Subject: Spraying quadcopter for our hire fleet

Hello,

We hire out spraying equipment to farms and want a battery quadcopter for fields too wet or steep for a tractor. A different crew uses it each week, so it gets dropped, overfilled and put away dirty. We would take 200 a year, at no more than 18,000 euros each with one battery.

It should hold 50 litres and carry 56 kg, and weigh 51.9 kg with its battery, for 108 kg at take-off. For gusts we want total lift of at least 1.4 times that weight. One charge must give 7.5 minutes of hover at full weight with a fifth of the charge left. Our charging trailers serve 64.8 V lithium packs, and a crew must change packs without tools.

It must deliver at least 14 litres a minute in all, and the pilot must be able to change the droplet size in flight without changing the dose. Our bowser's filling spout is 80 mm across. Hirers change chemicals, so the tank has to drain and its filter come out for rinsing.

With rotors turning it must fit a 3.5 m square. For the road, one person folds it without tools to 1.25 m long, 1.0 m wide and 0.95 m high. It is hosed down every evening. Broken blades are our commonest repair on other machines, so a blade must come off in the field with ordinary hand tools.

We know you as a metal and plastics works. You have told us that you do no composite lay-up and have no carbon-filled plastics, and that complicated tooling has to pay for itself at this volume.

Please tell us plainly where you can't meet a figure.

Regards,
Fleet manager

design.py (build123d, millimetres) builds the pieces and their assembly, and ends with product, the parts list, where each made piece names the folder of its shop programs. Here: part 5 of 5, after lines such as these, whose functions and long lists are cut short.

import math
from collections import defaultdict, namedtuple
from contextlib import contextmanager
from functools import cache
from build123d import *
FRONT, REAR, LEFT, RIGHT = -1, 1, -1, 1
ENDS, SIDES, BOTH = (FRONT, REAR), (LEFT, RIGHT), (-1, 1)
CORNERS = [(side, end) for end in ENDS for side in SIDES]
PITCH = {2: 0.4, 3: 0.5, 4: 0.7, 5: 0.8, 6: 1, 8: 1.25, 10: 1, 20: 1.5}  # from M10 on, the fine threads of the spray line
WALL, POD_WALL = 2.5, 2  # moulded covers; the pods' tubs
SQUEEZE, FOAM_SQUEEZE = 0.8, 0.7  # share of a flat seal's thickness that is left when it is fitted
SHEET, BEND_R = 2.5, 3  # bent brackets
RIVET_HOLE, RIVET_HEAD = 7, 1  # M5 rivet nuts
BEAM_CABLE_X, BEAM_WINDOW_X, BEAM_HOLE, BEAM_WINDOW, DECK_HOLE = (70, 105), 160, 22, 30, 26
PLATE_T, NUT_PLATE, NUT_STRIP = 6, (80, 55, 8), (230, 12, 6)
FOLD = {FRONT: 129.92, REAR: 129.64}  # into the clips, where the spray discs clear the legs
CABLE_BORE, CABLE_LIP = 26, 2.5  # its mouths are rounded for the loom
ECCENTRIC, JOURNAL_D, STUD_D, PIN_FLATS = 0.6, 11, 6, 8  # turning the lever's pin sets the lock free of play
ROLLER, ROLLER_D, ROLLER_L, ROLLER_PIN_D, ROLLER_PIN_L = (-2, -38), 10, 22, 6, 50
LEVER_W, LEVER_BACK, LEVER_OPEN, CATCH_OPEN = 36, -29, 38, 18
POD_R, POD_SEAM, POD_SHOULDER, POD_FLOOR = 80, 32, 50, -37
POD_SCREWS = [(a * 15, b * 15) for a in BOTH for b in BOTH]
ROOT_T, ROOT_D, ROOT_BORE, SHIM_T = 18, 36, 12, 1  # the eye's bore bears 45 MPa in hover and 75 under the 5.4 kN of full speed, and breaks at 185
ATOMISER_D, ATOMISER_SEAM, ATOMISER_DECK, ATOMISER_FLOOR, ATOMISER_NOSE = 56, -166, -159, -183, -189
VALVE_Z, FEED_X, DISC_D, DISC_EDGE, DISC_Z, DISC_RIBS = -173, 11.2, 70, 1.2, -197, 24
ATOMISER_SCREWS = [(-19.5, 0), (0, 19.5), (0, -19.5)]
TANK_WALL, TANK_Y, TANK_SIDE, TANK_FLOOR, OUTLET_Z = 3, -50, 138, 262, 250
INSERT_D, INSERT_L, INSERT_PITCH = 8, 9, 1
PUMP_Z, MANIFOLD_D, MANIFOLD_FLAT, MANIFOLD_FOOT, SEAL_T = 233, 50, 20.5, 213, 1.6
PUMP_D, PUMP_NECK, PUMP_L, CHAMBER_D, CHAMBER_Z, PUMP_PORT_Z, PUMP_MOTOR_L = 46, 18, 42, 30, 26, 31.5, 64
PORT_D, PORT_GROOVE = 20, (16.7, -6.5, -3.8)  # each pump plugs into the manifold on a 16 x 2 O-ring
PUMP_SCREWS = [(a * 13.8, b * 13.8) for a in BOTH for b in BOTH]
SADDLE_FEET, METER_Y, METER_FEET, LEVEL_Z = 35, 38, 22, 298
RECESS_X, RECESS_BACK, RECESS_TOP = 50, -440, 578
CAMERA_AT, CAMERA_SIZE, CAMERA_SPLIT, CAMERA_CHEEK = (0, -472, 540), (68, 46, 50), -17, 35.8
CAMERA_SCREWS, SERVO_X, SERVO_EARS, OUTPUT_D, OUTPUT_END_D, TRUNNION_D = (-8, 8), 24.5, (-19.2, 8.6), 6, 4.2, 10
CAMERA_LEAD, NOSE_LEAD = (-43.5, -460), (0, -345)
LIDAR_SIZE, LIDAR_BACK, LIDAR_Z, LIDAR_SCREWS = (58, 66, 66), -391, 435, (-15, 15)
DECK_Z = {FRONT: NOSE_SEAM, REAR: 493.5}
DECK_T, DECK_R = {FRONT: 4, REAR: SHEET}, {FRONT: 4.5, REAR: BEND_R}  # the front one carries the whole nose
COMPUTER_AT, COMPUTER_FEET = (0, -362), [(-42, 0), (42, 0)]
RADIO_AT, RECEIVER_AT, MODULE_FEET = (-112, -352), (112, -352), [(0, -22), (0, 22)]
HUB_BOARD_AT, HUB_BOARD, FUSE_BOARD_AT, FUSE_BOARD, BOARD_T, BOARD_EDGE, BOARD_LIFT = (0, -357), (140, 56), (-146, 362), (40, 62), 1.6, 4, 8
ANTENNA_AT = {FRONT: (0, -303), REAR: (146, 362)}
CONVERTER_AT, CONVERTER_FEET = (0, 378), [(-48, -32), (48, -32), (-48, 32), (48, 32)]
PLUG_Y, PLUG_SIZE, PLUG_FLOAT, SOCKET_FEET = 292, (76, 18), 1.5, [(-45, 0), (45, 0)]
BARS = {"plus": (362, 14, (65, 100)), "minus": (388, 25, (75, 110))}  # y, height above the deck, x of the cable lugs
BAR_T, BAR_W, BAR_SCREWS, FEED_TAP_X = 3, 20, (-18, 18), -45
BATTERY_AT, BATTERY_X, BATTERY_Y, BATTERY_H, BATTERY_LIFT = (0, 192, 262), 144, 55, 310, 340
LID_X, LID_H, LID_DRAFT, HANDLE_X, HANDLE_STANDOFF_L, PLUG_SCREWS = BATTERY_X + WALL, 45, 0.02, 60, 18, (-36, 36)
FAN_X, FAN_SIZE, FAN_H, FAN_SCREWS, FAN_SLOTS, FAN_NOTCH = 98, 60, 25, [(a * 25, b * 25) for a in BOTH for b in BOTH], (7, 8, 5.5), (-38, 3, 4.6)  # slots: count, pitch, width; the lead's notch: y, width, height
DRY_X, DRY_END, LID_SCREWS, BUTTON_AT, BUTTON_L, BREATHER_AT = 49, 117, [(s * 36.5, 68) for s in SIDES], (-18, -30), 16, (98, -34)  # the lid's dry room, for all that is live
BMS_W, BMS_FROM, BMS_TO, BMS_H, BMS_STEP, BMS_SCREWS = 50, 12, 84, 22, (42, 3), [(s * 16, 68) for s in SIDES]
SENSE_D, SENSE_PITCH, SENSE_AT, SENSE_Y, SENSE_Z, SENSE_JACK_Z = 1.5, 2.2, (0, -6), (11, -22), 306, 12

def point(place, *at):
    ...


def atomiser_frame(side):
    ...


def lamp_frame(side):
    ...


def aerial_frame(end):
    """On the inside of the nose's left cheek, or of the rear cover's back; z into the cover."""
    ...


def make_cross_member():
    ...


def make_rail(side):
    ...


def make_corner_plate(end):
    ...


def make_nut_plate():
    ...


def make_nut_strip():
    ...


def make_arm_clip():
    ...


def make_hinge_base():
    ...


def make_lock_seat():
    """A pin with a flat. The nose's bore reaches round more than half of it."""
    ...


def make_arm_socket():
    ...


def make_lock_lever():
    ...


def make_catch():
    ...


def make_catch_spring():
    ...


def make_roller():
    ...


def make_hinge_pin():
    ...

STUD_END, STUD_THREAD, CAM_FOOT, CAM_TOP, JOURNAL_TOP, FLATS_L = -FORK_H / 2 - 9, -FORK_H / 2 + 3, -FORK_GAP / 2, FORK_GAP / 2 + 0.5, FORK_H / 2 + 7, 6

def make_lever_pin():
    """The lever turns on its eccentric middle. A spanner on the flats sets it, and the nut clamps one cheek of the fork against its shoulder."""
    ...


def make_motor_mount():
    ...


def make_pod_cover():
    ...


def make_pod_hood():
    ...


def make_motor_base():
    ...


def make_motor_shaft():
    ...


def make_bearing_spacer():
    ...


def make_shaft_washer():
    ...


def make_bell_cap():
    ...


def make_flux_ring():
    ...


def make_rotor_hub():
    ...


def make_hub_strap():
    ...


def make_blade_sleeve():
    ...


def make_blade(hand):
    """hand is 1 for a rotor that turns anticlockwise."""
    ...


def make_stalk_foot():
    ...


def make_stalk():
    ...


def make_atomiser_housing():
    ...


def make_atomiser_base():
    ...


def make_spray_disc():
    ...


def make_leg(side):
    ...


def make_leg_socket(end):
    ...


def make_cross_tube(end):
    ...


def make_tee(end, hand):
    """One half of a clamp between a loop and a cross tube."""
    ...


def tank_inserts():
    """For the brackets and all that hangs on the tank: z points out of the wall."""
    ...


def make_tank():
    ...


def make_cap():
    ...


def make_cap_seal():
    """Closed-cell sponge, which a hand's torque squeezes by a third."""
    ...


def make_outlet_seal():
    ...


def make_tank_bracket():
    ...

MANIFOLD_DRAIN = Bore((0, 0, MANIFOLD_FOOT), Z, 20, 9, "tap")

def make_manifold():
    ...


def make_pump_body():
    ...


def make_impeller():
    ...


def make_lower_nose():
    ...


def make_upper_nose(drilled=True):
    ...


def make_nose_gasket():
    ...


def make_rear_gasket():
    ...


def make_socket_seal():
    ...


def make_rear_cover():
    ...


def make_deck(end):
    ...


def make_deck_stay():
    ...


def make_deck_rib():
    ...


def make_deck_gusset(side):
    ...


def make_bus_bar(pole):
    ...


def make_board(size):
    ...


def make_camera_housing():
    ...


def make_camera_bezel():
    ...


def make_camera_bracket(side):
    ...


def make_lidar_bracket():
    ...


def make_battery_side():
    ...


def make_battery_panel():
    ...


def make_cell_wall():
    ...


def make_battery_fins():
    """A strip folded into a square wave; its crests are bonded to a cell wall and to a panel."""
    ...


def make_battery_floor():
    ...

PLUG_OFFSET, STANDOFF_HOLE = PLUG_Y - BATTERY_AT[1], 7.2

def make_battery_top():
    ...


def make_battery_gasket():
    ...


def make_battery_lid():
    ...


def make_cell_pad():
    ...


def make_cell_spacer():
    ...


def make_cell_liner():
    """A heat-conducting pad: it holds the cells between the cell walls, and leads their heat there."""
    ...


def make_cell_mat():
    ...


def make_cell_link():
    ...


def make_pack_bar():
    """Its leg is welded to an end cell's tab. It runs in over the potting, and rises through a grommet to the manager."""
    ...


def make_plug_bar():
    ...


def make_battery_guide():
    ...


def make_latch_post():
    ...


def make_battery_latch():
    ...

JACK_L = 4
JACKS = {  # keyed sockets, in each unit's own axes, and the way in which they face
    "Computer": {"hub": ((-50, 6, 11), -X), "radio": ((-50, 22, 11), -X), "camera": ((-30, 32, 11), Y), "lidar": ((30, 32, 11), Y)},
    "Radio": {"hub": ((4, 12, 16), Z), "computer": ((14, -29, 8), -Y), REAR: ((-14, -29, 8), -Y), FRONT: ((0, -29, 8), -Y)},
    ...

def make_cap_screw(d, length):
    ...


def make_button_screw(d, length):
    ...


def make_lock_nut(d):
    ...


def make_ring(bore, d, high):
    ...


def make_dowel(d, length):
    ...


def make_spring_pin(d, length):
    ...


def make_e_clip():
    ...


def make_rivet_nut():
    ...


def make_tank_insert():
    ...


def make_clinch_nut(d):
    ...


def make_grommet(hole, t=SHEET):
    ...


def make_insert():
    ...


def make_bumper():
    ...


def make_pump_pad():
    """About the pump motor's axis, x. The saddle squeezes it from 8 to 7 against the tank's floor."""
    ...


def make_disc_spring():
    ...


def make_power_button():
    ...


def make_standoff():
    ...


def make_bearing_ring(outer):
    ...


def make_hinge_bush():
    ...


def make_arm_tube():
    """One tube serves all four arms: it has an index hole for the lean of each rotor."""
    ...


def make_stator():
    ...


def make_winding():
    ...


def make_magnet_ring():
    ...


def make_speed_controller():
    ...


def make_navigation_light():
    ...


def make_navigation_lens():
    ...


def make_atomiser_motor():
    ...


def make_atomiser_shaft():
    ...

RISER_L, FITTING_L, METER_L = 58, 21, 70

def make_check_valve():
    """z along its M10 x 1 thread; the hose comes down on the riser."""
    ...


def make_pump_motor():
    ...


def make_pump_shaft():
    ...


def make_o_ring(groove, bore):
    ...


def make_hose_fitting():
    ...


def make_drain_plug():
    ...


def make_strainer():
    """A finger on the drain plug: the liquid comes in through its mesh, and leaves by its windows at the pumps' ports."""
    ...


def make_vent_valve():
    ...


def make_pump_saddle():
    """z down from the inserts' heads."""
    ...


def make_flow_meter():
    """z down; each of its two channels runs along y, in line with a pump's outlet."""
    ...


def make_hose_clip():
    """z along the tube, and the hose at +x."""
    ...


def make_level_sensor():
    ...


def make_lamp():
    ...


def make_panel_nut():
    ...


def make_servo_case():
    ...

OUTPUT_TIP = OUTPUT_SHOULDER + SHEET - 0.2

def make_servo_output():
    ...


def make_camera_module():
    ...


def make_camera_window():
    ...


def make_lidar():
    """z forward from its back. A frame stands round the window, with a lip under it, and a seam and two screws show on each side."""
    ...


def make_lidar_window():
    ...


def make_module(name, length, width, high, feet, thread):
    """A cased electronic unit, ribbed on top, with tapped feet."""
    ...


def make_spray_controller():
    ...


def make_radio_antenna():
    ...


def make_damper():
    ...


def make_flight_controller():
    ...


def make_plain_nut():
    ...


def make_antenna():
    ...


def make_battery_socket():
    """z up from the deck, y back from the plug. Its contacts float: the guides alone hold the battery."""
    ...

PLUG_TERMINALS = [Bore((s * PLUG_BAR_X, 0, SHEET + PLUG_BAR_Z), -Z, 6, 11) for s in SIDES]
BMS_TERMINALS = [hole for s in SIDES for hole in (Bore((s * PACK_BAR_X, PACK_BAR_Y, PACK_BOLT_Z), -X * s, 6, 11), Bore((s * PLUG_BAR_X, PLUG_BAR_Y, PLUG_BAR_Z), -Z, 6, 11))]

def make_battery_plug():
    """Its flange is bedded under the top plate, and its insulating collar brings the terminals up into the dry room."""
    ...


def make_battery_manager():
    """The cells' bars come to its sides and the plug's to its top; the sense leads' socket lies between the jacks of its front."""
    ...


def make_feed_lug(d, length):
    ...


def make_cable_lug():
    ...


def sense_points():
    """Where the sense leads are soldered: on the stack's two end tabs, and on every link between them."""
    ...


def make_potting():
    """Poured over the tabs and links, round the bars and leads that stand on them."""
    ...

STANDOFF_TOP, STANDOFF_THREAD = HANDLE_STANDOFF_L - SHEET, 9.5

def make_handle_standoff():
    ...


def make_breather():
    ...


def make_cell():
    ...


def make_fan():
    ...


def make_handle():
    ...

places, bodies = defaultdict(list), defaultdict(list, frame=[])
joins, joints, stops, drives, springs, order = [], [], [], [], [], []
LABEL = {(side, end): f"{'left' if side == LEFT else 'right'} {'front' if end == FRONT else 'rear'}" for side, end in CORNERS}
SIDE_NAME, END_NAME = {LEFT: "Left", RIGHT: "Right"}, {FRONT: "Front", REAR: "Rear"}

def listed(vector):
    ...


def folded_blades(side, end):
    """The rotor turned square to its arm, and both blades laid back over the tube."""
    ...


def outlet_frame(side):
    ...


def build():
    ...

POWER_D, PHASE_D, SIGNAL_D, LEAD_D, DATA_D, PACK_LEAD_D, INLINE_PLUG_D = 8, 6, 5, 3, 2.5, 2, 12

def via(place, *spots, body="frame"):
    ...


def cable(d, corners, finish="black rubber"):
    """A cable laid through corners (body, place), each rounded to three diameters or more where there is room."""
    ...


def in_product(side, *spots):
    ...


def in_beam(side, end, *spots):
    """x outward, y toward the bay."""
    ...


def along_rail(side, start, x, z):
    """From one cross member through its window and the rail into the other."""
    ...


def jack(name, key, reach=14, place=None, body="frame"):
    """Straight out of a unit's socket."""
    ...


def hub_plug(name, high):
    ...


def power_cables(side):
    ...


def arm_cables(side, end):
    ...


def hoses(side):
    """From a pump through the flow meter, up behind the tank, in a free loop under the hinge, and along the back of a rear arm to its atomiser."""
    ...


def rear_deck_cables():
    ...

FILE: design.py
def spray_cables():
    """From the nose down the tank's side to the spray controller, and from there to the flow meter, the level sensor and the pumps."""
    tail, plug = MANIFOLD_FLAT + PUMP_L + PUMP_MOTOR_L, lambda key, reach=16: jack("Spray controller", key, reach)
    down = in_product(1, (92, -400, 680), (92, -400, 580), (0, NOSE_LEAD[1] + 4, 534), (0, NOSE_LEAD[1] + 4, 490), (120, -262, 520), (146, -170, 502), (148, -120, 482), (146, -70, 440),
                      (143, -4, 394), (142, 20, 350), (132, 38, 274), (92, 64, 247))
    level = in_product(1, (24, 48, 238), (26, 6, 238), (35, -20, 251), (35, -84, 251), (22, -130, 254), (16, -168, 258))
    (_, high), (_, low) = down[6:8]
    return [cable(4, [*hub_plug("payload", 680), *down, *plug("hub", 24)[::-1]]),
            cable(INLINE_PLUG_D, [("frame", high + (low - high) * share) for share in (0.2, 0.85)]),  # the sealed plug at which the tank comes off
            cable(LEAD_D, [*plug("meter"), *in_product(1, (-8, METER_Y + 15, 253))]),
            cable(LEAD_D, [*plug("level"), *level, *via(tank_inserts()["level"][0], (12, -22, 6), (12, -6, 4))]),
            *[cable(LEAD_D, [*plug(side, 14), *in_product(side, (84, 72, 254), (146, 6, 238), (146, TANK_Y + 10, 238), (tail, TANK_Y + 10, 238))]) for side in SIDES]]


def camera_cables():
    """Supply and tilt signal from the hub board, and USB to the computer, side by side through the hollow trunnion; the servo's lead."""
    (x, y), (_, cy, cz) = CAMERA_LEAD, CAMERA_AT
    down = lambda k: [*in_product(1, (x, y + k, 606), (x, y + k, RECESS_TOP - 6), (-48.5, cy + k, cz + 14), (-48.5, cy + k, cz), (-28, cy + k, cz)), ("camera", Vector(-11, cy + k, cz))]
    return [cable(DATA_D, [*hub_plug("camera", 678), *in_product(1, (-45, -450, 678), (-45, -470, 650)), *down(-1.4)]), cable(DATA_D, jack("Computer", "camera", 24) + down(1.4)),
            cable(LEAD_D, via(Pos(CAMERA_AT), (-11, 0, -4), (-23, 0, -4), (-23, 0, 19), (16, 0, 19), (16, 0, 6.1), body="camera"))]


def nose_cables():
    top = DECK_Z[FRONT]
    over = lambda plug, name, high: [*hub_plug(plug, high), *jack(name, "hub", high - jack(name, "hub")[0][1].Z)[::-1]]
    down = lambda plug, x, y, low: [*hub_plug(plug, 680), *in_product(1, (x, y, 680), (x, y, low))]
    to_lidar = lambda key, x: [*in_product(1, (x, NOSE_LEAD[1] - 2, 545), (x, NOSE_LEAD[1] - 2, LIDAR_Z + 18)), *jack("Lidar", key)[::-1]]
    runs = [cable(SIGNAL_D, over("controller", "Flight controller", 692)), cable(4, over("radio", "Radio", 682)), cable(4, over("receiver", "RTK receiver", 682)),
            cable(4, [*down("computer", -82, -397, 620), *in_product(1, (-74, -368, 624)), *jack("Computer", "hub")[:1]]),
            cable(4, [*jack("Radio", "computer", 18), *in_product(1, (-86, -406, 640), (-86, -406, 612), (-72, -384, 622)), *jack("Computer", "radio")[:1]]),
            cable(LEAD_D, down("lidar", 84, -404, 590) + to_lidar("hub", -3.5)),
            cable(4, [*jack("Computer", "lidar", 20), *in_product(1, (30, -418, 585)), *to_lidar("computer", 3.5)]),
            cable(LEAD_D, [*jack("RTK receiver", FRONT, 14), *in_product(1, (40, ANTENNA_AT[FRONT][1], top + 7), (21, ANTENNA_AT[FRONT][1], top + 7))])]
    runs += [cable(LEAD_D, [*hub_plug(f"{SIDE_NAME[side].lower()} lamp", 668), *via(lamp_frame(side), (0, 0, -28), (0, 0, -9))]) for side in SIDES]
    to_rear = lambda side: [*in_beam(side, FRONT, (109, 5, 11)), *along_rail(side, FRONT, 158.5, 10.5), *in_beam(side, REAR, (111, 5, 11)), *in_product(side, (111, 275, 504))]
    ax, ay = ANTENNA_AT[REAR]
    return [*runs, cable(LEAD_D, [*jack("RTK receiver", REAR)[:1], *in_product(1, (109, -292, top + 10)), *to_rear(RIGHT), *in_product(1, (ax - 8, 305, 501), (ax, ay - 36, 501), (ax, ay - 21, 501))]),
            cable(DATA_D, [*jack("Radio", FRONT, 20), *in_product(1, (-95, -403, top + 8), (-95, -403, 600)), *via(aerial_frame(FRONT), (0, 0, 34), (0, 0, 4))]),
            cable(DATA_D, [*jack("Radio", REAR, 12), *in_product(LEFT, (126, -397, top + 29), (111, -290, top + 29)), *to_rear(LEFT), *in_product(LEFT, (124, 304, 504), (124, 310, 546), (62, 392, 546)),
                           *via(aerial_frame(REAR), (30, 0, 4), (4, 0, 2.6))])]


def battery_cables():
    """A sense lead from each end of the stack and from every link between cells to the manager; the manager's data lead to the plug; the leads of the fans and of the button."""
    foot = Pos(BATTERY_AT)
    top, runs = foot * Pos(0, 0, BATTERY_H + SHEET), []
    manager = lambda key, reach: jack("Battery manager", key, reach, top, "battery")
    for k, (x, y, z) in enumerate(sense_points()):
        column, row = k // 4 - 2, 2 * (1 - k % 2) + k // 2 % 2 - 1.5  # its place in the bundle
        at, high = (SENSE_AT[0] + column * SENSE_PITCH, SENSE_AT[1] + row * SENSE_PITCH), SENSE_JACK_Z - row * SENSE_PITCH
        runs.append(cable(SENSE_D, via(foot, (x, y, z), (x, y, SENSE_Z), (*at, SENSE_Z), body="battery") + via(top, (*at, high), (at[0], BMS_FROM - JACK_L, high), body="battery")))
    y, low = FAN_NOTCH[0], FAN_NOTCH[2] - 1.5
    for s in SIDES:
        way = via(top, (s * 32, y, low), (s * 59, y, low), (s * 58, -20, 30), (s * (FAN_X - FAN_SIZE / 2), -20, 30), body="battery")
        runs.append(cable(PACK_LEAD_D, manager(s, 20) + way))
    button = via(top, (*BUTTON_AT, LID_H - BUTTON_L), (*BUTTON_AT, JACKS["Battery manager"]["button"][0][2]), body="battery")
    plug = jack("Battery plug", "manager", 9, top * Pos(0, PLUG_OFFSET, -SHEET), "battery")
    return [*runs, cable(PACK_LEAD_D, button + manager("button", 0)[:1]), cable(PACK_LEAD_D, manager("plug", 11) + plug[::-1])]


def cables():
    runs = [run for side in SIDES for run in power_cables(side) + hoses(side)] + [run for corner in CORNERS for run in arm_cables(*corner)]
    return runs + rear_deck_cables() + spray_cables() + camera_cables() + nose_cables() + battery_cables()


def thread(male, d, start, end):
    return {"male": male, "d": d, "pitch": PITCH[d], "from": list(start), "to": list(end)}


def tapped(holes):
    return [thread(False, h.d, h.at, Vector(h.at) + h.along * h.depth) for h in holes]


def tapped_feet(spots, d, z, length):
    return [thread(False, d, (x, y, z), (x, y, z + length)) for x, y in spots]


def panel_thread(male, z0, z1):
    return {"male": male, "d": 12, "pitch": 0.75, "from": [0, 0, z0], "to": [0, 0, z1]}


def made(name, material, finish, **more):
    return {"folder": name.lower().replace(" ", "_"), "material": material, "finish": finish, **more}


def bought(name, material=None, finish=None, grams=None, threads=None):
    return {key: value for key, value in dict(bought=name, material=material, finish=finish, grams=grams, threads=threads).items() if value}


def copies(name, piece):
    return [place * piece for place in places[name]]


# The shop has no carbon-filled nylon. The blades are of glass-filled PPS, which is as stiff (14 GPa) and takes up no water
# The pods are of glass-filled nylon
# The foundry ages its castings to T6
BAR, EXTRUDED, CAST, SHEET_METAL = "aluminium 6061-T6", "aluminium 6063-T6", "aluminium A356", "aluminium 5052-H32"
STRONG, HARDENED, FREE_CUTTING, MILD = "aluminium 7075-T6", "stainless steel 420", "stainless steel 303", "mild steel S235"
NYLON, PPS, ACETAL, FKM = "PA6-GF30", "PPS-GF40", "acetal (POM)", "rubber FKM"
ANODISED, COATED, BLACK, WHITE, STAINLESS = "black anodised", "#1c1d1f paint", "#1b1c1e plastic", "#e4e2dc plastic", "stainless steel"
MOTOR_KIT = "frameless brushless outrunner motor 124 x 30, 45 KV, 65 V, 36 slots, 42 poles, 20 N m"
DISC_MOTOR = "sealed brushless motor 46 x 37 with driver and PWM speed input, 65 V 450 W, 15000 rpm"
PUMP_MOTOR = "sealed brushless pump motor 44 x 64 with driver, PWM speed input and shaft seal, 65 V 80 W, 15000 rpm"
SERVO = "sealed micro servo 5 V, steel gears, 270 degrees, 0.18 N m"
LIDAR = "solid-state 3D lidar 12 V 6 W, Ethernet"
STRAINER = "fluted drain plug M20 x 1.5 with 50 mesh finger strainer 18 x 90"
NAVIGATION = "LED navigation light 12 V 2 W"
CONNECTOR = "blind-mate anti-spark blade {} 80 V 500 A, IP67, contacts floating 1.5 mm, with data pins"


def show():
    """One person folds it side by side: with only its front or only its rear arms folded it tips on a slope of 6 degrees."""
    def running(turns, spray, tilt):
        return {f"{label} rotor": 360 * turns for label in LABEL.values()} | {f"{side} {what}": 360 * spray for side in ("left", "right") for what in ("disc", "pump")} | {"camera tilt": tilt}
    each = lambda what, value: {f"{label} {what}": value for label in LABEL.values()}
    parked = {name: angle + 360 * 7 * name.endswith("rotor") for corner in CORNERS for name, angle in folded_blades(*corner).items()}
    return [{"move": running(1, 0, 0), "seconds": 0.7, "steady": True},
            {"move": running(3, 4, 90), "seconds": 1, "steady": True},
            {"light": True, "move": running(6, 10, 90), "seconds": 1.5, "steady": True},
            {"move": running(7, 11, 0) | {name: angle for name, angle in parked.items() if name.endswith("rotor")}, "seconds": 0.9, "steady": True},
            {"move": parked | each("catch", CATCH_OPEN), "seconds": 0.7},
            {"move": each("lock", LEVER_OPEN), "seconds": 0.3},
            {"move": {f"{label} fold": FOLD[end] for (_, end), label in LABEL.items()}, "seconds": 1.4}]


def flows():
    """From the tank through each pump to its hose, and from each check valve onto its disc."""
    ways = [(Vector(0, TANK_Y, OUTLET_Z + 25), point(outlet_frame(side), 0, 0, FITTING_L - 2)) for side in SIDES]
    ways += [(point(atomiser_frame(side), ATOMISER_D / 2 + 9, 0, VALVE_Z + RISER_L - 2), point(atomiser_frame(side), FEED_X, 0, ATOMISER_NOSE + 1)) for side in SIDES]
    return [{"of": "water", "bar": 1, "in": listed(start), "out": listed(end), "bore": 6} for start, end in ways]


if __name__ == "__main__":
    build()
    assembly = Compound(children=[
        *copies("Cross member", make_cross_member()),  # Cross member
        *copies("Left rail", make_rail(LEFT)),  # Left rail
        *copies("Right rail", make_rail(RIGHT)),  # Right rail
        *copies("Front corner plate", make_corner_plate(FRONT)),  # Front corner plate
        *copies("Rear corner plate", make_corner_plate(REAR)),  # Rear corner plate
        *copies("Nut plate", make_nut_plate()),  # Nut plate
        *copies("Nut strip", make_nut_strip()),  # Nut strip
        *copies("Arm clip", make_arm_clip()),  # Arm clip
        *copies("Hinge base", make_hinge_base()),  # Hinge base
        *copies("Arm socket", make_arm_socket()),  # Arm socket
        *copies("Lock lever", make_lock_lever()),  # Lock lever
        *copies("Catch", make_catch()),  # Catch
        *copies("Catch spring", make_catch_spring()),  # Catch spring
        *copies("Roller", make_roller()),  # Roller
        *copies("Lock seat", make_lock_seat()),  # Lock seat
        *copies("Hinge pin", make_hinge_pin()),  # Hinge pin
        *copies("Lever pin", make_lever_pin()),  # Lever pin
        *copies("Motor mount", make_motor_mount()),  # Motor mount
        *copies("Pod cover", make_pod_cover()),  # Pod cover
        *copies("Pod hood", make_pod_hood()),  # Pod hood
        *copies("Motor base", make_motor_base()),  # Motor base
        *copies("Motor shaft", make_motor_shaft()),  # Motor shaft
        *copies("Shaft washer", make_shaft_washer()),  # Shaft washer
        *copies("Bearing spacer", make_bearing_spacer()),  # Bearing spacer
        *copies("Bell cap", make_bell_cap()),  # Bell cap
        *copies("Flux ring", make_flux_ring()),  # Flux ring
        *copies("Rotor hub", make_rotor_hub()),  # Rotor hub
        *copies("Hub strap", make_hub_strap()),  # Hub strap
        *copies("Blade sleeve", make_blade_sleeve()),  # Blade sleeve

        *copies("Anticlockwise blade", make_blade(1)),  # Anticlockwise blade
        *copies("Clockwise blade", make_blade(-1)),  # Clockwise blade
        *copies("Stalk foot", make_stalk_foot()),  # Stalk foot
        *copies("Stalk", make_stalk()),  # Stalk
        *copies("Atomiser housing", make_atomiser_housing()),  # Atomiser housing
        *copies("Atomiser base", make_atomiser_base()),  # Atomiser base
        *copies("Spray disc", make_spray_disc()),  # Spray disc
        *copies("Left leg", make_leg(LEFT)),  # Left leg
        *copies("Right leg", make_leg(RIGHT)),  # Right leg
        *copies("Front leg socket", make_leg_socket(FRONT)),  # Front leg socket
        *copies("Front cross tube", make_cross_tube(FRONT)),  # Front cross tube
        *copies("Front tee A", make_tee(FRONT, 1)),  # Front tee A
        *copies("Front tee B", make_tee(FRONT, -1)),  # Front tee B
        *copies("Rear leg socket", make_leg_socket(REAR)),  # Rear leg socket
        *copies("Rear cross tube", make_cross_tube(REAR)),  # Rear cross tube
        *copies("Rear tee A", make_tee(REAR, 1)),  # Rear tee A
        *copies("Rear tee B", make_tee(REAR, -1)),  # Rear tee B
        *copies("Tank", make_tank()),  # Tank
        *copies("Cap", make_cap()),  # Cap
        *copies("Cap seal", make_cap_seal()),  # Cap seal
        *copies("Outlet seal", make_outlet_seal()),  # Outlet seal
        *copies("Tank bracket", make_tank_bracket()),  # Tank bracket
        *copies("Manifold", make_manifold()),  # Manifold
        *copies("Pump body", make_pump_body()),  # Pump body
        *copies("Impeller", make_impeller()),  # Impeller
        *copies("Lower nose", make_lower_nose()),  # Lower nose
        *copies("Upper nose", make_upper_nose()),  # Upper nose
        *copies("Rear cover", make_rear_cover()),  # Rear cover
        *copies("Nose gasket", make_nose_gasket()),  # Nose gasket
        *copies("Rear gasket", make_rear_gasket()),  # Rear gasket
        *copies("Socket seal", make_socket_seal()),  # Socket seal
        *copies("Front deck", make_deck(FRONT)),  # Front deck
        *copies("Deck stay", make_deck_stay()),  # Deck stay
        *copies("Deck rib", make_deck_rib()),  # Deck rib
        *copies("Rear deck", make_deck(REAR)),  # Rear deck
        *copies("Left deck gusset", make_deck_gusset(LEFT)),  # Left deck gusset
        *copies("Right deck gusset", make_deck_gusset(RIGHT)),  # Right deck gusset
        *copies("Plus bar", make_bus_bar("plus")),  # Plus bar
        *copies("Minus bar", make_bus_bar("minus")),  # Minus bar
        *copies("Hub board", make_board(HUB_BOARD)),  # Hub board
        *copies("Fuse board", make_board(FUSE_BOARD)),  # Fuse board
        *copies("Camera housing", make_camera_housing()),  # Camera housing
        *copies("Camera bezel", make_camera_bezel()),  # Camera bezel
        *copies("Left camera bracket", make_camera_bracket(LEFT)),  # Left camera bracket
        *copies("Right camera bracket", make_camera_bracket(RIGHT)),  # Right camera bracket
        *copies("Lidar bracket", make_lidar_bracket()),  # Lidar bracket
        *copies("Battery side", make_battery_side()),  # Battery side
        *copies("Battery panel", make_battery_panel()),  # Battery panel
        *copies("Cell wall", make_cell_wall()),  # Cell wall
        *copies("Battery fins", make_battery_fins()),  # Battery fins
        *copies("Battery floor", make_battery_floor()),  # Battery floor
        *copies("Battery top", make_battery_top()),  # Battery top
        *copies("Battery lid", make_battery_lid()),  # Battery lid
        *copies("Battery gasket", make_battery_gasket()),  # Battery gasket
        *copies("Cell pad", make_cell_pad()),  # Cell pad
        *copies("Cell spacer", make_cell_spacer()),  # Cell spacer
        *copies("Cell liner", make_cell_liner()),  # Cell liner
        *copies("Cell mat", make_cell_mat()),  # Cell mat
        *copies("Cell link", make_cell_link()),  # Cell link
        *copies("Pack bar", make_pack_bar()),  # Pack bar
        *copies("Plug bar", make_plug_bar()),  # Plug bar
        *copies("Battery guide", make_battery_guide()),  # Battery guide
        *copies("Latch post", make_latch_post()),  # Latch post
        *copies("Battery latch", make_battery_latch()),  # Battery latch
        *copies("Hinge bush", make_hinge_bush()),  # Hinge bush
        *copies("Arm tube", make_arm_tube()),  # Arm tube
        *copies("Bearing outer ring", make_bearing_ring(True)),  # Bearing outer ring
        *copies("Bearing inner ring", make_bearing_ring(False)),  # Bearing inner ring
        *copies("Stator", make_stator()),  # Stator
        *copies("Winding", make_winding()),  # Winding
        *copies("Magnet ring", make_magnet_ring()),  # Magnet ring
        *copies("Speed controller", make_speed_controller()),  # Speed controller
        *copies("Navigation light", make_navigation_light()),  # Navigation light
        *copies("Navigation lens", make_navigation_lens()),  # Navigation lens
        *copies("Blade washer", make_ring(ROOT_BORE, 30, SHIM_T)),  # Blade washer
        *copies("Disc spring", make_disc_spring()),  # Disc spring
        *copies("Bumper", make_bumper()),  # Bumper
        *copies("Atomiser motor", make_atomiser_motor()),  # Atomiser motor
        *copies("Atomiser motor shaft", make_atomiser_shaft()),  # Atomiser motor shaft
        *copies("Check valve", make_check_valve()),  # Check valve
        *copies("Pump motor", make_pump_motor()),  # Pump motor
        *copies("Pump motor shaft", make_pump_shaft()),  # Pump motor shaft
        *copies("Port O-ring", make_o_ring(PORT_GROOVE[0], PORT_D)),  # Port O-ring
        *copies("Pump pad", make_pump_pad()),  # Pump pad
        *copies("Pump O-ring", make_o_ring(26.6, CHAMBER_D)),  # Pump O-ring
        *copies("Drain seal", make_ring(20, 28, SEAL_T / SQUEEZE)),  # Drain seal
        *copies("Hose fitting", make_hose_fitting()),  # Hose fitting
        *copies("Hose clip", make_hose_clip()),  # Hose clip
        *copies("Drain plug", make_drain_plug()),  # Drain plug
        *copies("Strainer", make_strainer()),  # Strainer
        *copies("Vent valve", make_vent_valve()),  # Vent valve
        *copies("Pump saddle", make_pump_saddle()),  # Pump saddle
        *copies("Flow meter", make_flow_meter()),  # Flow meter
        *copies("Spray controller", make_spray_controller()),  # Spray controller
        *copies("Level sensor", make_level_sensor()),  # Level sensor
        *copies("Lamp", make_lamp()),  # Lamp
        *copies("Panel nut", make_panel_nut()),  # Panel nut
        *copies("RTK antenna", make_antenna()),  # RTK antenna
        *copies("Radio antenna", make_radio_antenna()),  # Radio antenna
        *copies("Servo case", make_servo_case()),  # Servo case
        *copies("Servo output", make_servo_output()),  # Servo output
        *copies("Camera module", make_camera_module()),  # Camera module
        *copies("Camera window", make_camera_window()),  # Camera window
        *copies("Lidar", make_lidar()),  # Lidar
        *copies("Lidar window", make_lidar_window()),  # Lidar window
        *copies("Computer", make_module("Computer", 100, 64, 24, COMPUTER_FEET, 4)),  # Computer
        *copies("Radio", make_module("Radio", 48, 58, 16, MODULE_FEET, 3)),  # Radio
        *copies("RTK receiver", make_module("RTK receiver", 48, 58, 14, MODULE_FEET, 3)),  # RTK receiver
        *copies("Converter", make_module("Converter", 110, 76, 26, CONVERTER_FEET, 4)),  # Converter
        *copies("Battery manager", make_battery_manager()),  # Battery manager
        *copies("Flight controller", make_flight_controller()),  # Flight controller
        *copies("Damper", make_damper()),  # Damper
        *copies("Standoff", make_standoff()),  # Standoff
        *copies("Battery socket", make_battery_socket()),  # Battery socket
        *copies("Battery plug", make_battery_plug()),  # Battery plug
        *copies("Cable lug", make_cable_lug()),  # Cable lug
        *copies("Feed fuse", make_feed_lug(11, 28)),  # Feed fuse
        *copies("Feed lug", make_feed_lug(5, 8)),  # Feed lug
        *copies("Cell", make_cell()),  # Cell
        *copies("Cell potting", make_potting()),  # Cell potting
        *copies("Battery fan", make_fan()),  # Battery fan
        *copies("Handle standoff", make_handle_standoff()),  # Handle standoff
        *copies("Breather", make_breather()),  # Breather
        *copies("Power button", make_power_button()),  # Power button
        *copies("Battery handle", make_handle()),  # Battery handle
        *copies("Rivet nut", make_rivet_nut()),  # Rivet nut
        *copies("Tank insert", make_tank_insert()),  # Tank insert
        *copies("Grommet 22", make_grommet(BEAM_HOLE)),  # Grommet 22
        *copies("Grommet 26", make_grommet(DECK_HOLE)),  # Grommet 26
        *copies("Grommet 30", make_grommet(BEAM_WINDOW)),  # Grommet 30
        *copies("Deep grommet 26", make_grommet(DECK_HOLE, DECK_T[FRONT])),  # Deep grommet 26
        *copies("Cable sleeve", make_ring(CABLE_BORE - 0.6, CABLE_BORE + 2, PLATE_T)),  # Cable sleeve
        *copies("Washer M2", make_ring(2.2, 5, 0.3)),  # Washer M2
        *copies("Insert M4", make_insert()),  # Insert M4
        *copies("Clinch nut M3", make_clinch_nut(3)),  # Clinch nut M3
        *copies("Clinch nut M4", make_clinch_nut(4)),  # Clinch nut M4
        *copies("Clinch nut M5", make_clinch_nut(5)),  # Clinch nut M5
        *copies("Hinge clip", make_e_clip()),  # Hinge clip
        *copies("Roller pin", make_dowel(ROLLER_PIN_D, ROLLER_PIN_L)),  # Roller pin
        *copies("Spring pin 4x18", make_spring_pin(4, 18)),  # Spring pin 4x18
        *copies("Spring pin 4x26", make_spring_pin(4, 26)),  # Spring pin 4x26
        *copies("Spring pin 5x32", make_spring_pin(5, 32)),  # Spring pin 5x32
        *copies("Spring pin 6x12", make_spring_pin(6, 12)),  # Spring pin 6x12
        *copies("Lock nut M4", make_lock_nut(4)),  # Lock nut M4
        *copies("Lock nut M5", make_lock_nut(5)),  # Lock nut M5
        *copies("Lock nut M6", make_lock_nut(6)),  # Lock nut M6
        *copies("Nut M4", make_plain_nut()),  # Nut M4
        *copies("Button screw M3x5", make_button_screw(3, 5)),  # Button screw M3x5
        *copies("Button screw M3x6", make_button_screw(3, 6)),  # Button screw M3x6
        *copies("Button screw M3x8", make_button_screw(3, 8)),  # Button screw M3x8
        *copies("Button screw M4x8", make_button_screw(4, 8)),  # Button screw M4x8
        *copies("Button screw M4x10", make_button_screw(4, 10)),  # Button screw M4x10
        *copies("Button screw M4x12", make_button_screw(4, 12)),  # Button screw M4x12
        *copies("Button screw M4x35", make_button_screw(4, 35)),  # Button screw M4x35
        *copies("Button screw M5x10", make_button_screw(5, 10)),  # Button screw M5x10
        *copies("Button screw M5x12", make_button_screw(5, 12)),  # Button screw M5x12
        *copies("Button screw M5x16", make_button_screw(5, 16)),  # Button screw M5x16
        *copies("Button screw M5x25", make_button_screw(5, 25)),  # Button screw M5x25
        *copies("Button screw M5x45", make_button_screw(5, 45)),  # Button screw M5x45
        *copies("Button screw M6x12", make_button_screw(6, 12)),  # Button screw M6x12
        *copies("Button screw M6x16", make_button_screw(6, 16)),  # Button screw M6x16
        *copies("Button screw M6x20", make_button_screw(6, 20)),  # Button screw M6x20
        *copies("Button screw M8x16", make_button_screw(8, 16)),  # Button screw M8x16
        *copies("Button screw M8x40", make_button_screw(8, 40)),  # Button screw M8x40
        *copies("Cap screw M2x5", make_cap_screw(2, 5)),  # Cap screw M2x5
        *copies("Cap screw M2x8", make_cap_screw(2, 8)),  # Cap screw M2x8
        *copies("Cap screw M3x30", make_cap_screw(3, 30)),  # Cap screw M3x30
        *copies("Cap screw M4x8", make_cap_screw(4, 8)),  # Cap screw M4x8
        *copies("Cap screw M4x10", make_cap_screw(4, 10)),  # Cap screw M4x10
        *copies("Cap screw M4x14", make_cap_screw(4, 14)),  # Cap screw M4x14
        *copies("Cap screw M4x16", make_cap_screw(4, 16)),  # Cap screw M4x16
        *copies("Cap screw M4x25", make_cap_screw(4, 25)),  # Cap screw M4x25
        *copies("Cap screw M5x16", make_cap_screw(5, 16)),  # Cap screw M5x16
        *copies("Cap screw M5x50", make_cap_screw(5, 50)),  # Cap screw M5x50
        *copies("Cap screw M5x60", make_cap_screw(5, 60)),  # Cap screw M5x60
        *copies("Cap screw M6x16", make_cap_screw(6, 16)),  # Cap screw M6x16
        *copies("Cap screw M6x30", make_cap_screw(6, 30)),  # Cap screw M6x30
    ])

    product = {
        "name": "ABZ Innovation L50 spraying quadcopter",
        "yearly": 200,
        "pieces": {
            "Cross member": made("Cross member", EXTRUDED, ANODISED),
            "Left rail": made("Left rail", EXTRUDED, ANODISED),
            "Right rail": made("Right rail", EXTRUDED, ANODISED),
            "Front corner plate": made("Front corner plate", BAR, ANODISED),
            "Rear corner plate": made("Rear corner plate", BAR, ANODISED),
            "Nut plate": made("Nut plate", BAR, "aluminium"),
            "Nut strip": made("Nut strip", BAR, "aluminium"),
            "Arm clip": made("Arm clip", ACETAL, BLACK),
            "Hinge base": made("Hinge base", CAST, COATED),
            "Arm socket": made("Arm socket", CAST, COATED),
            "Lock lever": made("Lock lever", CAST, COATED),
            "Catch": made("Catch", BAR, ANODISED),
            "Catch spring": made("Catch spring", "stainless steel 304", STAINLESS),
            "Roller": made("Roller", HARDENED, STAINLESS),
            "Lock seat": made("Lock seat", HARDENED, STAINLESS),
            "Hinge pin": made("Hinge pin", HARDENED, STAINLESS),
            "Lever pin": made("Lever pin", HARDENED, STAINLESS, threads=[thread(True, STUD_D, (0, 0, STUD_END), (0, 0, STUD_THREAD))]),
            "Motor mount": made("Motor mount", CAST, COATED),
            "Pod cover": made("Pod cover", NYLON, BLACK),
            "Pod hood": made("Pod hood", NYLON, BLACK),
            "Motor base": made("Motor base", BAR, ANODISED),
            "Motor shaft": made("Motor shaft", HARDENED, STAINLESS),
            "Shaft washer": made("Shaft washer", FREE_CUTTING, STAINLESS),
            "Bearing spacer": made("Bearing spacer", STRONG, "aluminium"),
            "Bell cap": made("Bell cap", BAR, ANODISED),
            "Flux ring": made("Flux ring", MILD, "#2a2b2d paint"),
            "Rotor hub": made("Rotor hub", STRONG, ANODISED),
            "Hub strap": made("Hub strap", BAR, ANODISED),
            "Blade sleeve": made("Blade sleeve", FREE_CUTTING, STAINLESS),
            "Anticlockwise blade": made("Anticlockwise blade", PPS, "#3c3d40 plastic"),
            "Clockwise blade": made("Clockwise blade", PPS, "#3c3d40 plastic"),
            "Stalk foot": made("Stalk foot", BAR, ANODISED),
            "Stalk": made("Stalk", BAR, ANODISED),
            "Atomiser housing": made("Atomiser housing", NYLON, BLACK),
            "Atomiser base": made("Atomiser base", BAR, ANODISED),
            "Spray disc": made("Spray disc", ACETAL, BLACK),
            "Left leg": made("Left leg", BAR, COATED),
            "Right leg": made("Right leg", BAR, COATED),
            "Front leg socket": made("Front leg socket", BAR, ANODISED),
            "Front cross tube": made("Front cross tube", BAR, COATED),
            "Front tee A": made("Front tee A", NYLON, BLACK),
            "Front tee B": made("Front tee B", NYLON, BLACK),
            "Rear leg socket": made("Rear leg socket", BAR, ANODISED),
            "Rear cross tube": made("Rear cross tube", BAR, COATED),
            "Rear tee A": made("Rear tee A", NYLON, BLACK),
            "Rear tee B": made("Rear tee B", NYLON, BLACK),
            "Tank": made("Tank", "HDPE", "#cfd2cd plastic"),
            "Cap": made("Cap", "PP", BLACK),
            "Cap seal": made("Cap seal", "foam", "black foam"),
            "Outlet seal": made("Outlet seal", FKM, "black rubber"),
            "Tank bracket": made("Tank bracket", SHEET_METAL, ANODISED),
            "Manifold": made("Manifold", ACETAL, BLACK, threads=tapped([MANIFOLD_DRAIN])),
            "Pump body": made("Pump body", ACETAL, BLACK),
            "Impeller": made("Impeller", "PA12", BLACK),
            "Lower nose": made("Lower nose", "ASA", WHITE),
            "Upper nose": made("Upper nose", "ASA", WHITE),
            "Rear cover": made("Rear cover", "ASA", WHITE),
            "Nose gasket": made("Nose gasket", "foam", "grey foam"),
            "Rear gasket": made("Rear gasket", "foam", "grey foam"),
            "Socket seal": made("Socket seal", "foam", "black foam"),
            "Front deck": made("Front deck", SHEET_METAL, ANODISED),
            "Deck stay": made("Deck stay", SHEET_METAL, ANODISED),
            "Deck rib": made("Deck rib", SHEET_METAL, ANODISED),
            "Rear deck": made("Rear deck", SHEET_METAL, ANODISED),
            "Left deck gusset": made("Left deck gusset", SHEET_METAL, ANODISED),
            "Right deck gusset": made("Right deck gusset", SHEET_METAL, ANODISED),
            "Plus bar": made("Plus bar", "copper", "tin"),
            "Minus bar": made("Minus bar", "copper", "tin"),
            "Hub board": made("Hub board", "FR4", "green plastic"),
            "Fuse board": made("Fuse board", "FR4", "green plastic"),
            "Camera housing": made("Camera housing", "PA12", BLACK),
            "Camera bezel": made("Camera bezel", "PA12", BLACK),
            "Left camera bracket": made("Left camera bracket", SHEET_METAL, ANODISED),
            "Right camera bracket": made("Right camera bracket", SHEET_METAL, ANODISED),
            "Lidar bracket": made("Lidar bracket", SHEET_METAL, ANODISED),
            "Battery side": made("Battery side", EXTRUDED, "#9a9d9c paint"),
            "Battery panel": made("Battery panel", SHEET_METAL, "#6b6f6c paint"),
            "Cell wall": made("Cell wall", SHEET_METAL, ANODISED),
            "Battery fins": made("Battery fins", SHEET_METAL, ANODISED),
            "Battery floor": made("Battery floor", SHEET_METAL, "#6b6f6c paint"),
            "Battery top": made("Battery top", SHEET_METAL, "#6b6f6c paint"),
            "Battery lid": made("Battery lid", "PC-ABS V0", BLACK),
            "Battery gasket": made("Battery gasket", "foam", "grey foam"),
            "Cell pad": made("Cell pad", "foam", "black foam"),
            "Cell spacer": made("Cell spacer", "foam", "black foam"),
            "Cell liner": made("Cell liner", "silicone", "grey rubber"),
            "Cell mat": made("Cell mat", "PC", BLACK),
            "Cell link": made("Cell link", "copper", "copper"),
            "Pack bar": made("Pack bar", "copper", "copper"),
            "Plug bar": made("Plug bar", "copper", "tin"),
            "Battery guide": made("Battery guide", ACETAL, BLACK),
            "Latch post": made("Latch post", BAR, ANODISED),
            "Battery latch": made("Battery latch", "stainless steel 304", STAINLESS),
            "Hinge bush": bought("flanged composite bush 12 x 14 x 17, flange 20", "steel", "bronze", 6),
            "Arm tube": bought("roll-wrapped carbon tube 45 x 41, cut to 697, chamfered and drilled", "carbon fibre", "#232427 plastic", 295),
            "Bearing outer ring": bought("BEARING 6003"),
            "Bearing inner ring": bought("BEARING 6003"),
            "Stator": bought(MOTOR_KIT, "electrical steel", "steel", 1010),
            "Winding": bought(MOTOR_KIT, "copper", "copper", 520),
            "Magnet ring": bought(MOTOR_KIT, "neodymium", "nickel", 270),
            "Speed controller": bought("potted FOC speed controller 18S, 100 A steady, 200 A peak, PWM and looped CAN, with fused 65 V outlet", "aluminium", ANODISED, 400, tapped_feet(POD_SCREWS, 4, POD_FLOOR + POD_WALL, 14)),
            "Navigation light": bought(NAVIGATION, "PC", BLACK, 17),
            "Navigation lens": bought(NAVIGATION, "PC", "#e8e8e8 plastic", 5),
            "Blade washer": bought("PTFE-faced stainless thrust washer 12 x 30 x 1", "stainless steel", BLACK, 4),
            "Disc spring": bought("disc spring DIN 2093 C, 25 x 12.2 x 0.7, 600 N, stainless", "stainless spring steel 301", STAINLESS, 2),
            "Bumper": bought("push-in rubber bumper 16 x 5, for a 5 mm hole in 9 mm, 80 Shore A", "rubber EPDM", "black rubber", 1.5),
            "Atomiser motor": bought(DISC_MOTOR, "aluminium", "aluminium", 190, tapped_feet(ATOMISER_SCREWS, 3, 0, 8)),
            "Atomiser motor shaft": bought(DISC_MOTOR, "stainless steel", STAINLESS, 12, tapped_feet([(0, 0)], 3, DISC_Z + 2.5 - ATOMISER_DECK, 8)),
            "Check valve": bought("diaphragm check valve 0.2 bar, M10 x 1 with sealant coat, union nut for 12 x 8 hose", "PP", BLACK, 30, [thread(True, 10, (0, 0, 0), (0, 0, -8))]),
            "Pump motor": bought(PUMP_MOTOR, "aluminium", ANODISED, 290, tapped_feet(PUMP_SCREWS, 3, 0, 8)),
            "Pump motor shaft": bought(PUMP_MOTOR, "stainless steel", STAINLESS, 8),
            "Port O-ring": bought("O-ring 16 x 2, FKM", "rubber FKM", "black rubber", 0.3),
            "Pump pad": bought("self-adhesive rubber pad 14 x 16 x 8", "rubber EPDM", "black rubber", 2),
            "Pump O-ring": bought("O-ring 26 x 2, FKM", "rubber FKM", "black rubber", 0.5),
            "Drain seal": bought("flat seal 20 x 28 x 2, FKM", "rubber FKM", "black rubber", 0.8),
            "Hose fitting": bought("hose fitting M10 x 1 with sealant coat, union nut for 12 x 8 hose", "PP", BLACK, 4, [thread(True, 10, (0, 0, 0), (0, 0, -7))]),
            "Hose clip": bought("twin snap clip for 45 mm tube and 12 mm hose", "PA6", BLACK, 3),
            "Drain plug": bought(STRAINER, "PP", BLACK, 11, [thread(True, 20, (0, 0, -1), (0, 0, -10))]),
            "Strainer": bought(STRAINER, "PP", BLACK, 7),
            "Vent valve": bought("push-in breather valve for an 8 mm hole", "rubber FKM", "black rubber", 1.5),
            "Pump saddle": bought("saddle clamp 44 mm", "stainless steel", COATED, 18),
            "Flow meter": bought("two-channel magnetic flow meter 12 V, 0.2 to 10 L/min each, union nuts for 12 x 8 hose", "PP", BLACK, 120),
            "Spray controller": bought("potted two-channel spray controller 12 V 2 W, terminated CAN, PWM to two pumps, flow and level inputs", "PA6-GF30", BLACK, 95),
            "Level sensor": bought("capacitive level sensor 5 V", "PP", "#a9aca8 plastic", 8),
            "Lamp": bought("red LED beacon 12 V 2 W, M12 stem", "PC", "#e0323c plastic", 20, [panel_thread(True, 0, -9)]),
            "Panel nut": bought("panel nut M12 x 0.75", "brass", "nickel", 2, [panel_thread(False, 0, 3)]),
            "RTK antenna": bought("multi-band RTK helix antenna 3.3 V, M12 stem", "ASA", BLACK, 30, [panel_thread(True, 0, -8)]),
            "Radio antenna": bought("self-adhesive dipole antenna 868 MHz and 2.4 GHz, 80 x 22, with coaxial lead", "FR4", BLACK, 6),
            "Servo case": bought(SERVO, "PA6-GF30", BLACK, 12.7, tapped_feet([(x, 0) for x in SERVO_EARS], 2, 0, 2.5)),
            "Servo output": bought(SERVO, "brass", "brass", 0.7, tapped_feet([(0, 0)], 2, OUTPUT_TIP - 6, 6)),
            "Camera module": bought("full-HD wide-angle camera module 5 V, USB", "ABS", BLACK, 9),
            "Camera window": bought("coated glass window 58 x 28 x 2", "glass", "#85868c plastic", 8),
            "Lidar": bought(LIDAR, "aluminium", "#b9bcb8 paint", 270, tapped_feet([(x, 0) for x in LIDAR_SCREWS], 4, 0, 9)),
            "Lidar window": bought(LIDAR, "glass", "#151a14 plastic", 9),
            "Computer": bought("sealed single-board computer 12 V 15 W with remote ID, USB, two Ethernet ports, CAN", "aluminium", "aluminium", 180, tapped_feet(COMPUTER_FEET, 4, 0, 9)),
            "Radio": bought("control and video radio 2.4 GHz and 868 MHz, 12 V 8 W, Ethernet and serial", "aluminium", "aluminium", 75, tapped_feet(MODULE_FEET, 3, 0, 9)),
            "RTK receiver": bought("two-antenna RTK receiver 12 V 2 W, CAN", "aluminium", ANODISED, 55, tapped_feet(MODULE_FEET, 3, 0, 9)),
            "Converter": bought("potted DC converter 50-80 V to 12 V, 120 W", "aluminium", ANODISED, 320, tapped_feet(CONVERTER_FEET, 4, 0, 9)),
            "Battery manager": bought("battery management and protection unit 18S 500 A, sealed, with fuse, switch, pre-charge, 19-way fused balance harness, thermistors, terminated CAN, "
                                      "two fan outlets and 12 V 2 A standby outlet", "PBT", BLACK, 190, tapped_feet(BMS_SCREWS, 4, 0, 9) + tapped(BMS_TERMINALS)),
            "Flight controller": bought("flight controller 5 V 3 W, three IMUs, barometer, eight PWM outputs, serial, two CAN ports", "aluminium", ANODISED, 95),
            "Damper": bought("rubber buffer mount 12 x 10 M4, stud and tapped hole", "rubber NR", "black rubber", 3, [thread(False, 4, (0, 0, 0), (0, 0, 6)), thread(True, 4, (0, 0, 10), (0, 0, 15))]),
            "Standoff": bought("hexagon standoff M3 x 8, tapped through", "brass", "brass", 1.3, tapped_feet([(0, 0)], 3, 0, BOARD_LIFT)),
            "Battery socket": bought(CONNECTOR.format("socket"), "PA6-GF30", BLACK, 320, tapped_feet(SOCKET_FEET, 4, 0, 9) + [thread(False, 6, (x, y - PLUG_Y, high), (x, y - PLUG_Y, high - 10)) for y, high, _ in BARS.values() for x in BAR_SCREWS]),
            "Battery plug": bought(CONNECTOR.format("plug"), "PA6-GF30", BLACK, 220, tapped_feet([(x, 0) for x in PLUG_SCREWS], 5, -10.5, 10.5) + tapped(PLUG_TERMINALS)),
            "Cable lug": bought("tube cable lug 16 mm2, M5", "copper", "tin", 7),
            "Feed fuse": bought("fuse 10 A, 100 V DC, 10 kA, in a sealed holder with M5 tag", "PA6", BLACK, 9),
            "Feed lug": bought("insulated ring terminal 1.5 mm2, M5", "copper", "tin", 2),
            "Cell": bought("lithium-ion pouch cell 3.6 V 40 Ah, 12 C", "aluminium", "aluminium", 570),
            "Cell potting": bought("flame-retardant silicone potting foam, poured", "silicone", "grey rubber", 150),
            "Battery fan": bought("potted high-pressure axial fan 60 x 60 x 25, IP68, 12 V 11 W, 90 m3/h, 350 Pa", "PBT", BLACK, 110),
            "Handle standoff": bought("blind self-clinching standoff M5 x 18, stainless", "stainless steel", STAINLESS, 4.3, tapped_feet([(0, 0)], 5, STANDOFF_TOP - STANDOFF_THREAD, STANDOFF_THREAD)),
            "Breather": bought("membrane pressure vent M12 x 0.75 with O-ring, IP68", "PA6", BLACK, 3, [panel_thread(True, 0, -7)]),
            "Power button": bought("piezo push button 12 mm, 24 V, sealed", "aluminium", "aluminium", 5, [panel_thread(True, 0, -12)]),
            "Battery handle": bought("bridge handle, 120 mm centres", "PA6-GF30", BLACK, 55),
            "Rivet nut": bought("blind rivet nut M5, flat head, sheet 0.5-3, stainless", "stainless steel", STAINLESS, 2, [thread(False, 5, (0, 0, 0), (0, 0, -12))]),
            "Tank insert": bought("headed self-tapping insert for soft plastics M5, 8 x 10, stainless", "stainless steel", STAINLESS, 2.4,
                                  [thread(False, 5, (0, 0, RIVET_HEAD), (0, 0, -INSERT_L)), {"male": True, "d": INSERT_D, "pitch": -INSERT_PITCH, "from": [0, 0, 0], "to": [0, 0, -INSERT_L]}]),
            "Grommet 22": bought("rubber grommet for a 22 mm hole in 2.5 sheet", "rubber EPDM", "black rubber", 1.0),
            "Grommet 26": bought("rubber grommet for a 26 mm hole in 2.5 sheet, filled with sealant round its cables", "rubber EPDM", "black rubber", 1.2),
            "Grommet 30": bought("open rubber grommet for a 30 mm hole in 2.5 sheet", "rubber EPDM", "black rubber", 1.4),
            "Deep grommet 26": bought("rubber grommet for a 26 mm hole in 4 sheet, filled with sealant round its cables", "rubber EPDM", "black rubber", 1.4),
            "Cable sleeve": bought("rubber sleeve 25.4 x 28 x 6", "rubber EPDM", "black rubber", 0.8),
            "Washer M2": bought("ISO7089 M2"),
            "Insert M4": bought("self-tapping threaded insert for plastics M4, 6.5 x 8", "brass", "brass", 1.3, [thread(False, 4, (0, 0, 0), (0, 0, -8)), {"male": True, "d": 6.5, "pitch": -0.75, "from": [0, 0, 0], "to": [0, 0, -8]}]),
            "Clinch nut M3": bought("CLINCH M3"),
            "Clinch nut M4": bought("CLINCH M4"),
            "Clinch nut M5": bought("CLINCH M5"),
            "Hinge clip": bought("DIN6799 9"),
            "Roller pin": bought("ISO2338 6x50 stainless"),
            "Spring pin 4x18": bought("slotted spring pin ISO 8752 4 x 18, stainless", "stainless steel", STAINLESS, 1.2),
            "Spring pin 4x26": bought("slotted spring pin ISO 8752 4 x 26, stainless", "stainless steel", STAINLESS, 1.7),
            "Spring pin 5x32": bought("slotted spring pin ISO 8752 5 x 32, stainless", "stainless steel", STAINLESS, 3.2),
            "Spring pin 6x12": bought("slotted spring pin ISO 8752 6 x 12, stainless", "stainless steel", STAINLESS, 1.7),
            "Lock nut M4": bought("ISO10511 M4 stainless"),
            "Lock nut M5": bought("ISO7040 M5 stainless"),
            "Lock nut M6": bought("ISO7040 M6 stainless"),
            "Nut M4": bought("ISO4032 M4 stainless"),
            **{name: bought(f"{standard} {name.split()[-1]} A2 with locking patch") for name in places
               for kind, standard in (("Cap screw", "ISO4762"), ("Button screw", "ISO7380")) if name.startswith(kind)},
        },
        "bodies": bodies,
        "joins": joins,
        "joints": joints,
        "stops": stops,
        "springs": springs,
        "drives": drives,
        "tools": [{"on": "Tank-1", "at": [0, TANK_Y, 540], "payload_kg": 56}],
        "balances": True,
        # 65 V (54 to 75.6 V; 230 A in loaded hover, 480 A at full thrust): 18 cells > battery manager (500 A fuse, switch, pre-charge) > 500 A plug and socket > bus bars.
        #   Each rotor motor: a 16 mm2 pair from the bars, through the frame and the hinge to its speed controller; three phase leads. The controller draws 120 A at
        #   most from the rail; it gives 100 A steady (20 N m) and 200 A (40 N m) to the motor, the peak only while a rotor gathers speed.
        #   Each atomiser motor (7 A, driver inside): a two-core lead from the fused outlet of the speed controller above it.
        #   Fuse board (5 A, behind a 10 A fuse on the plus bar; a 3.15 A fuse for each branch): the converter, and each pump motor (1.3 A, driver inside) by its own lead.
        #   In the pack, 60 mm2 copper bars carry the current from the end cells through the manager to the plug, and 19 fused sense leads let it watch and balance each cell.
        # 12 V (10 A): converter > cable in the right rail > hub board. A resettable fuse each feeds the computer, the lidar, the lamps,
        #   each speed controller (which feeds its navigation light) and the spray controller (which feeds the flow meter and the level sensor).
        # Backed 12 V (1.2 A): fed through diodes from the 12 V rail and from the battery manager's standby outlet, so that it outlives the converter and its fuses.
        #   It feeds the radio and the RTK receiver, each behind its fuse, and the flight controller's own 5 V regulator.
        # 5 V: a second, fused regulator feeds the camera and its tilt servo. Plugs that differ in volts or signals differ in size. The battery manager feeds the battery's two fans.
        # Signals: each speed controller has its own PWM line, and the motors' CAN line loops through all four, with 120 ohms at each end. The tilt servo has a PWM line.
        #   Each atomiser motor has its own PWM line from the flight controller, which sets the disc's speed; without pulses it stands still. The line runs in the rear arm's
        #   signal cable, and from that cable's plug on as a two-core lead.
        #   A second CAN line runs from the battery manager (through the plug's data pins and the left rail) past the flight controller, the computer and the RTK receiver to the
        #   spray controller, which commands the pumps. Camera > USB > computer; lidar > Ethernet > computer > Ethernet > radio; radio > serial > flight controller.
        #   The radio and the RTK receiver have a coaxial lead to each of their two antennas, one ahead of the tank and one behind it.
        # Fail-safe: a lost link stops only the pumps and the discs. The craft hovers for 3 s, flies back to its take-off point and lands; without a position it lands where it is.
        #   Low charge, a hot or weak cell, or the loss of the 12 V rail make it land likewise; in flight the battery manager only warns, and leaves its switch shut.
        # Stop: on the ground, the radio's disarm switch stops all drives, and the button on the battery has its manager cut the 65 V rail. In the air only the pilot's
        #   guarded emergency stop, held for 2 s, stops the rotors.
        "cables": cables(),
        "order": order,
        "show": show(),
        "carries": [{"on": ["Tank-1"], "newtons": 550}],
        "spec": {"grams": 51900, "volts": 64.8, "flows": flows(), "loads": [{"on": "Rotor hub-2", "newtons": 420, "way": [0, 0, 1]}]},
    }
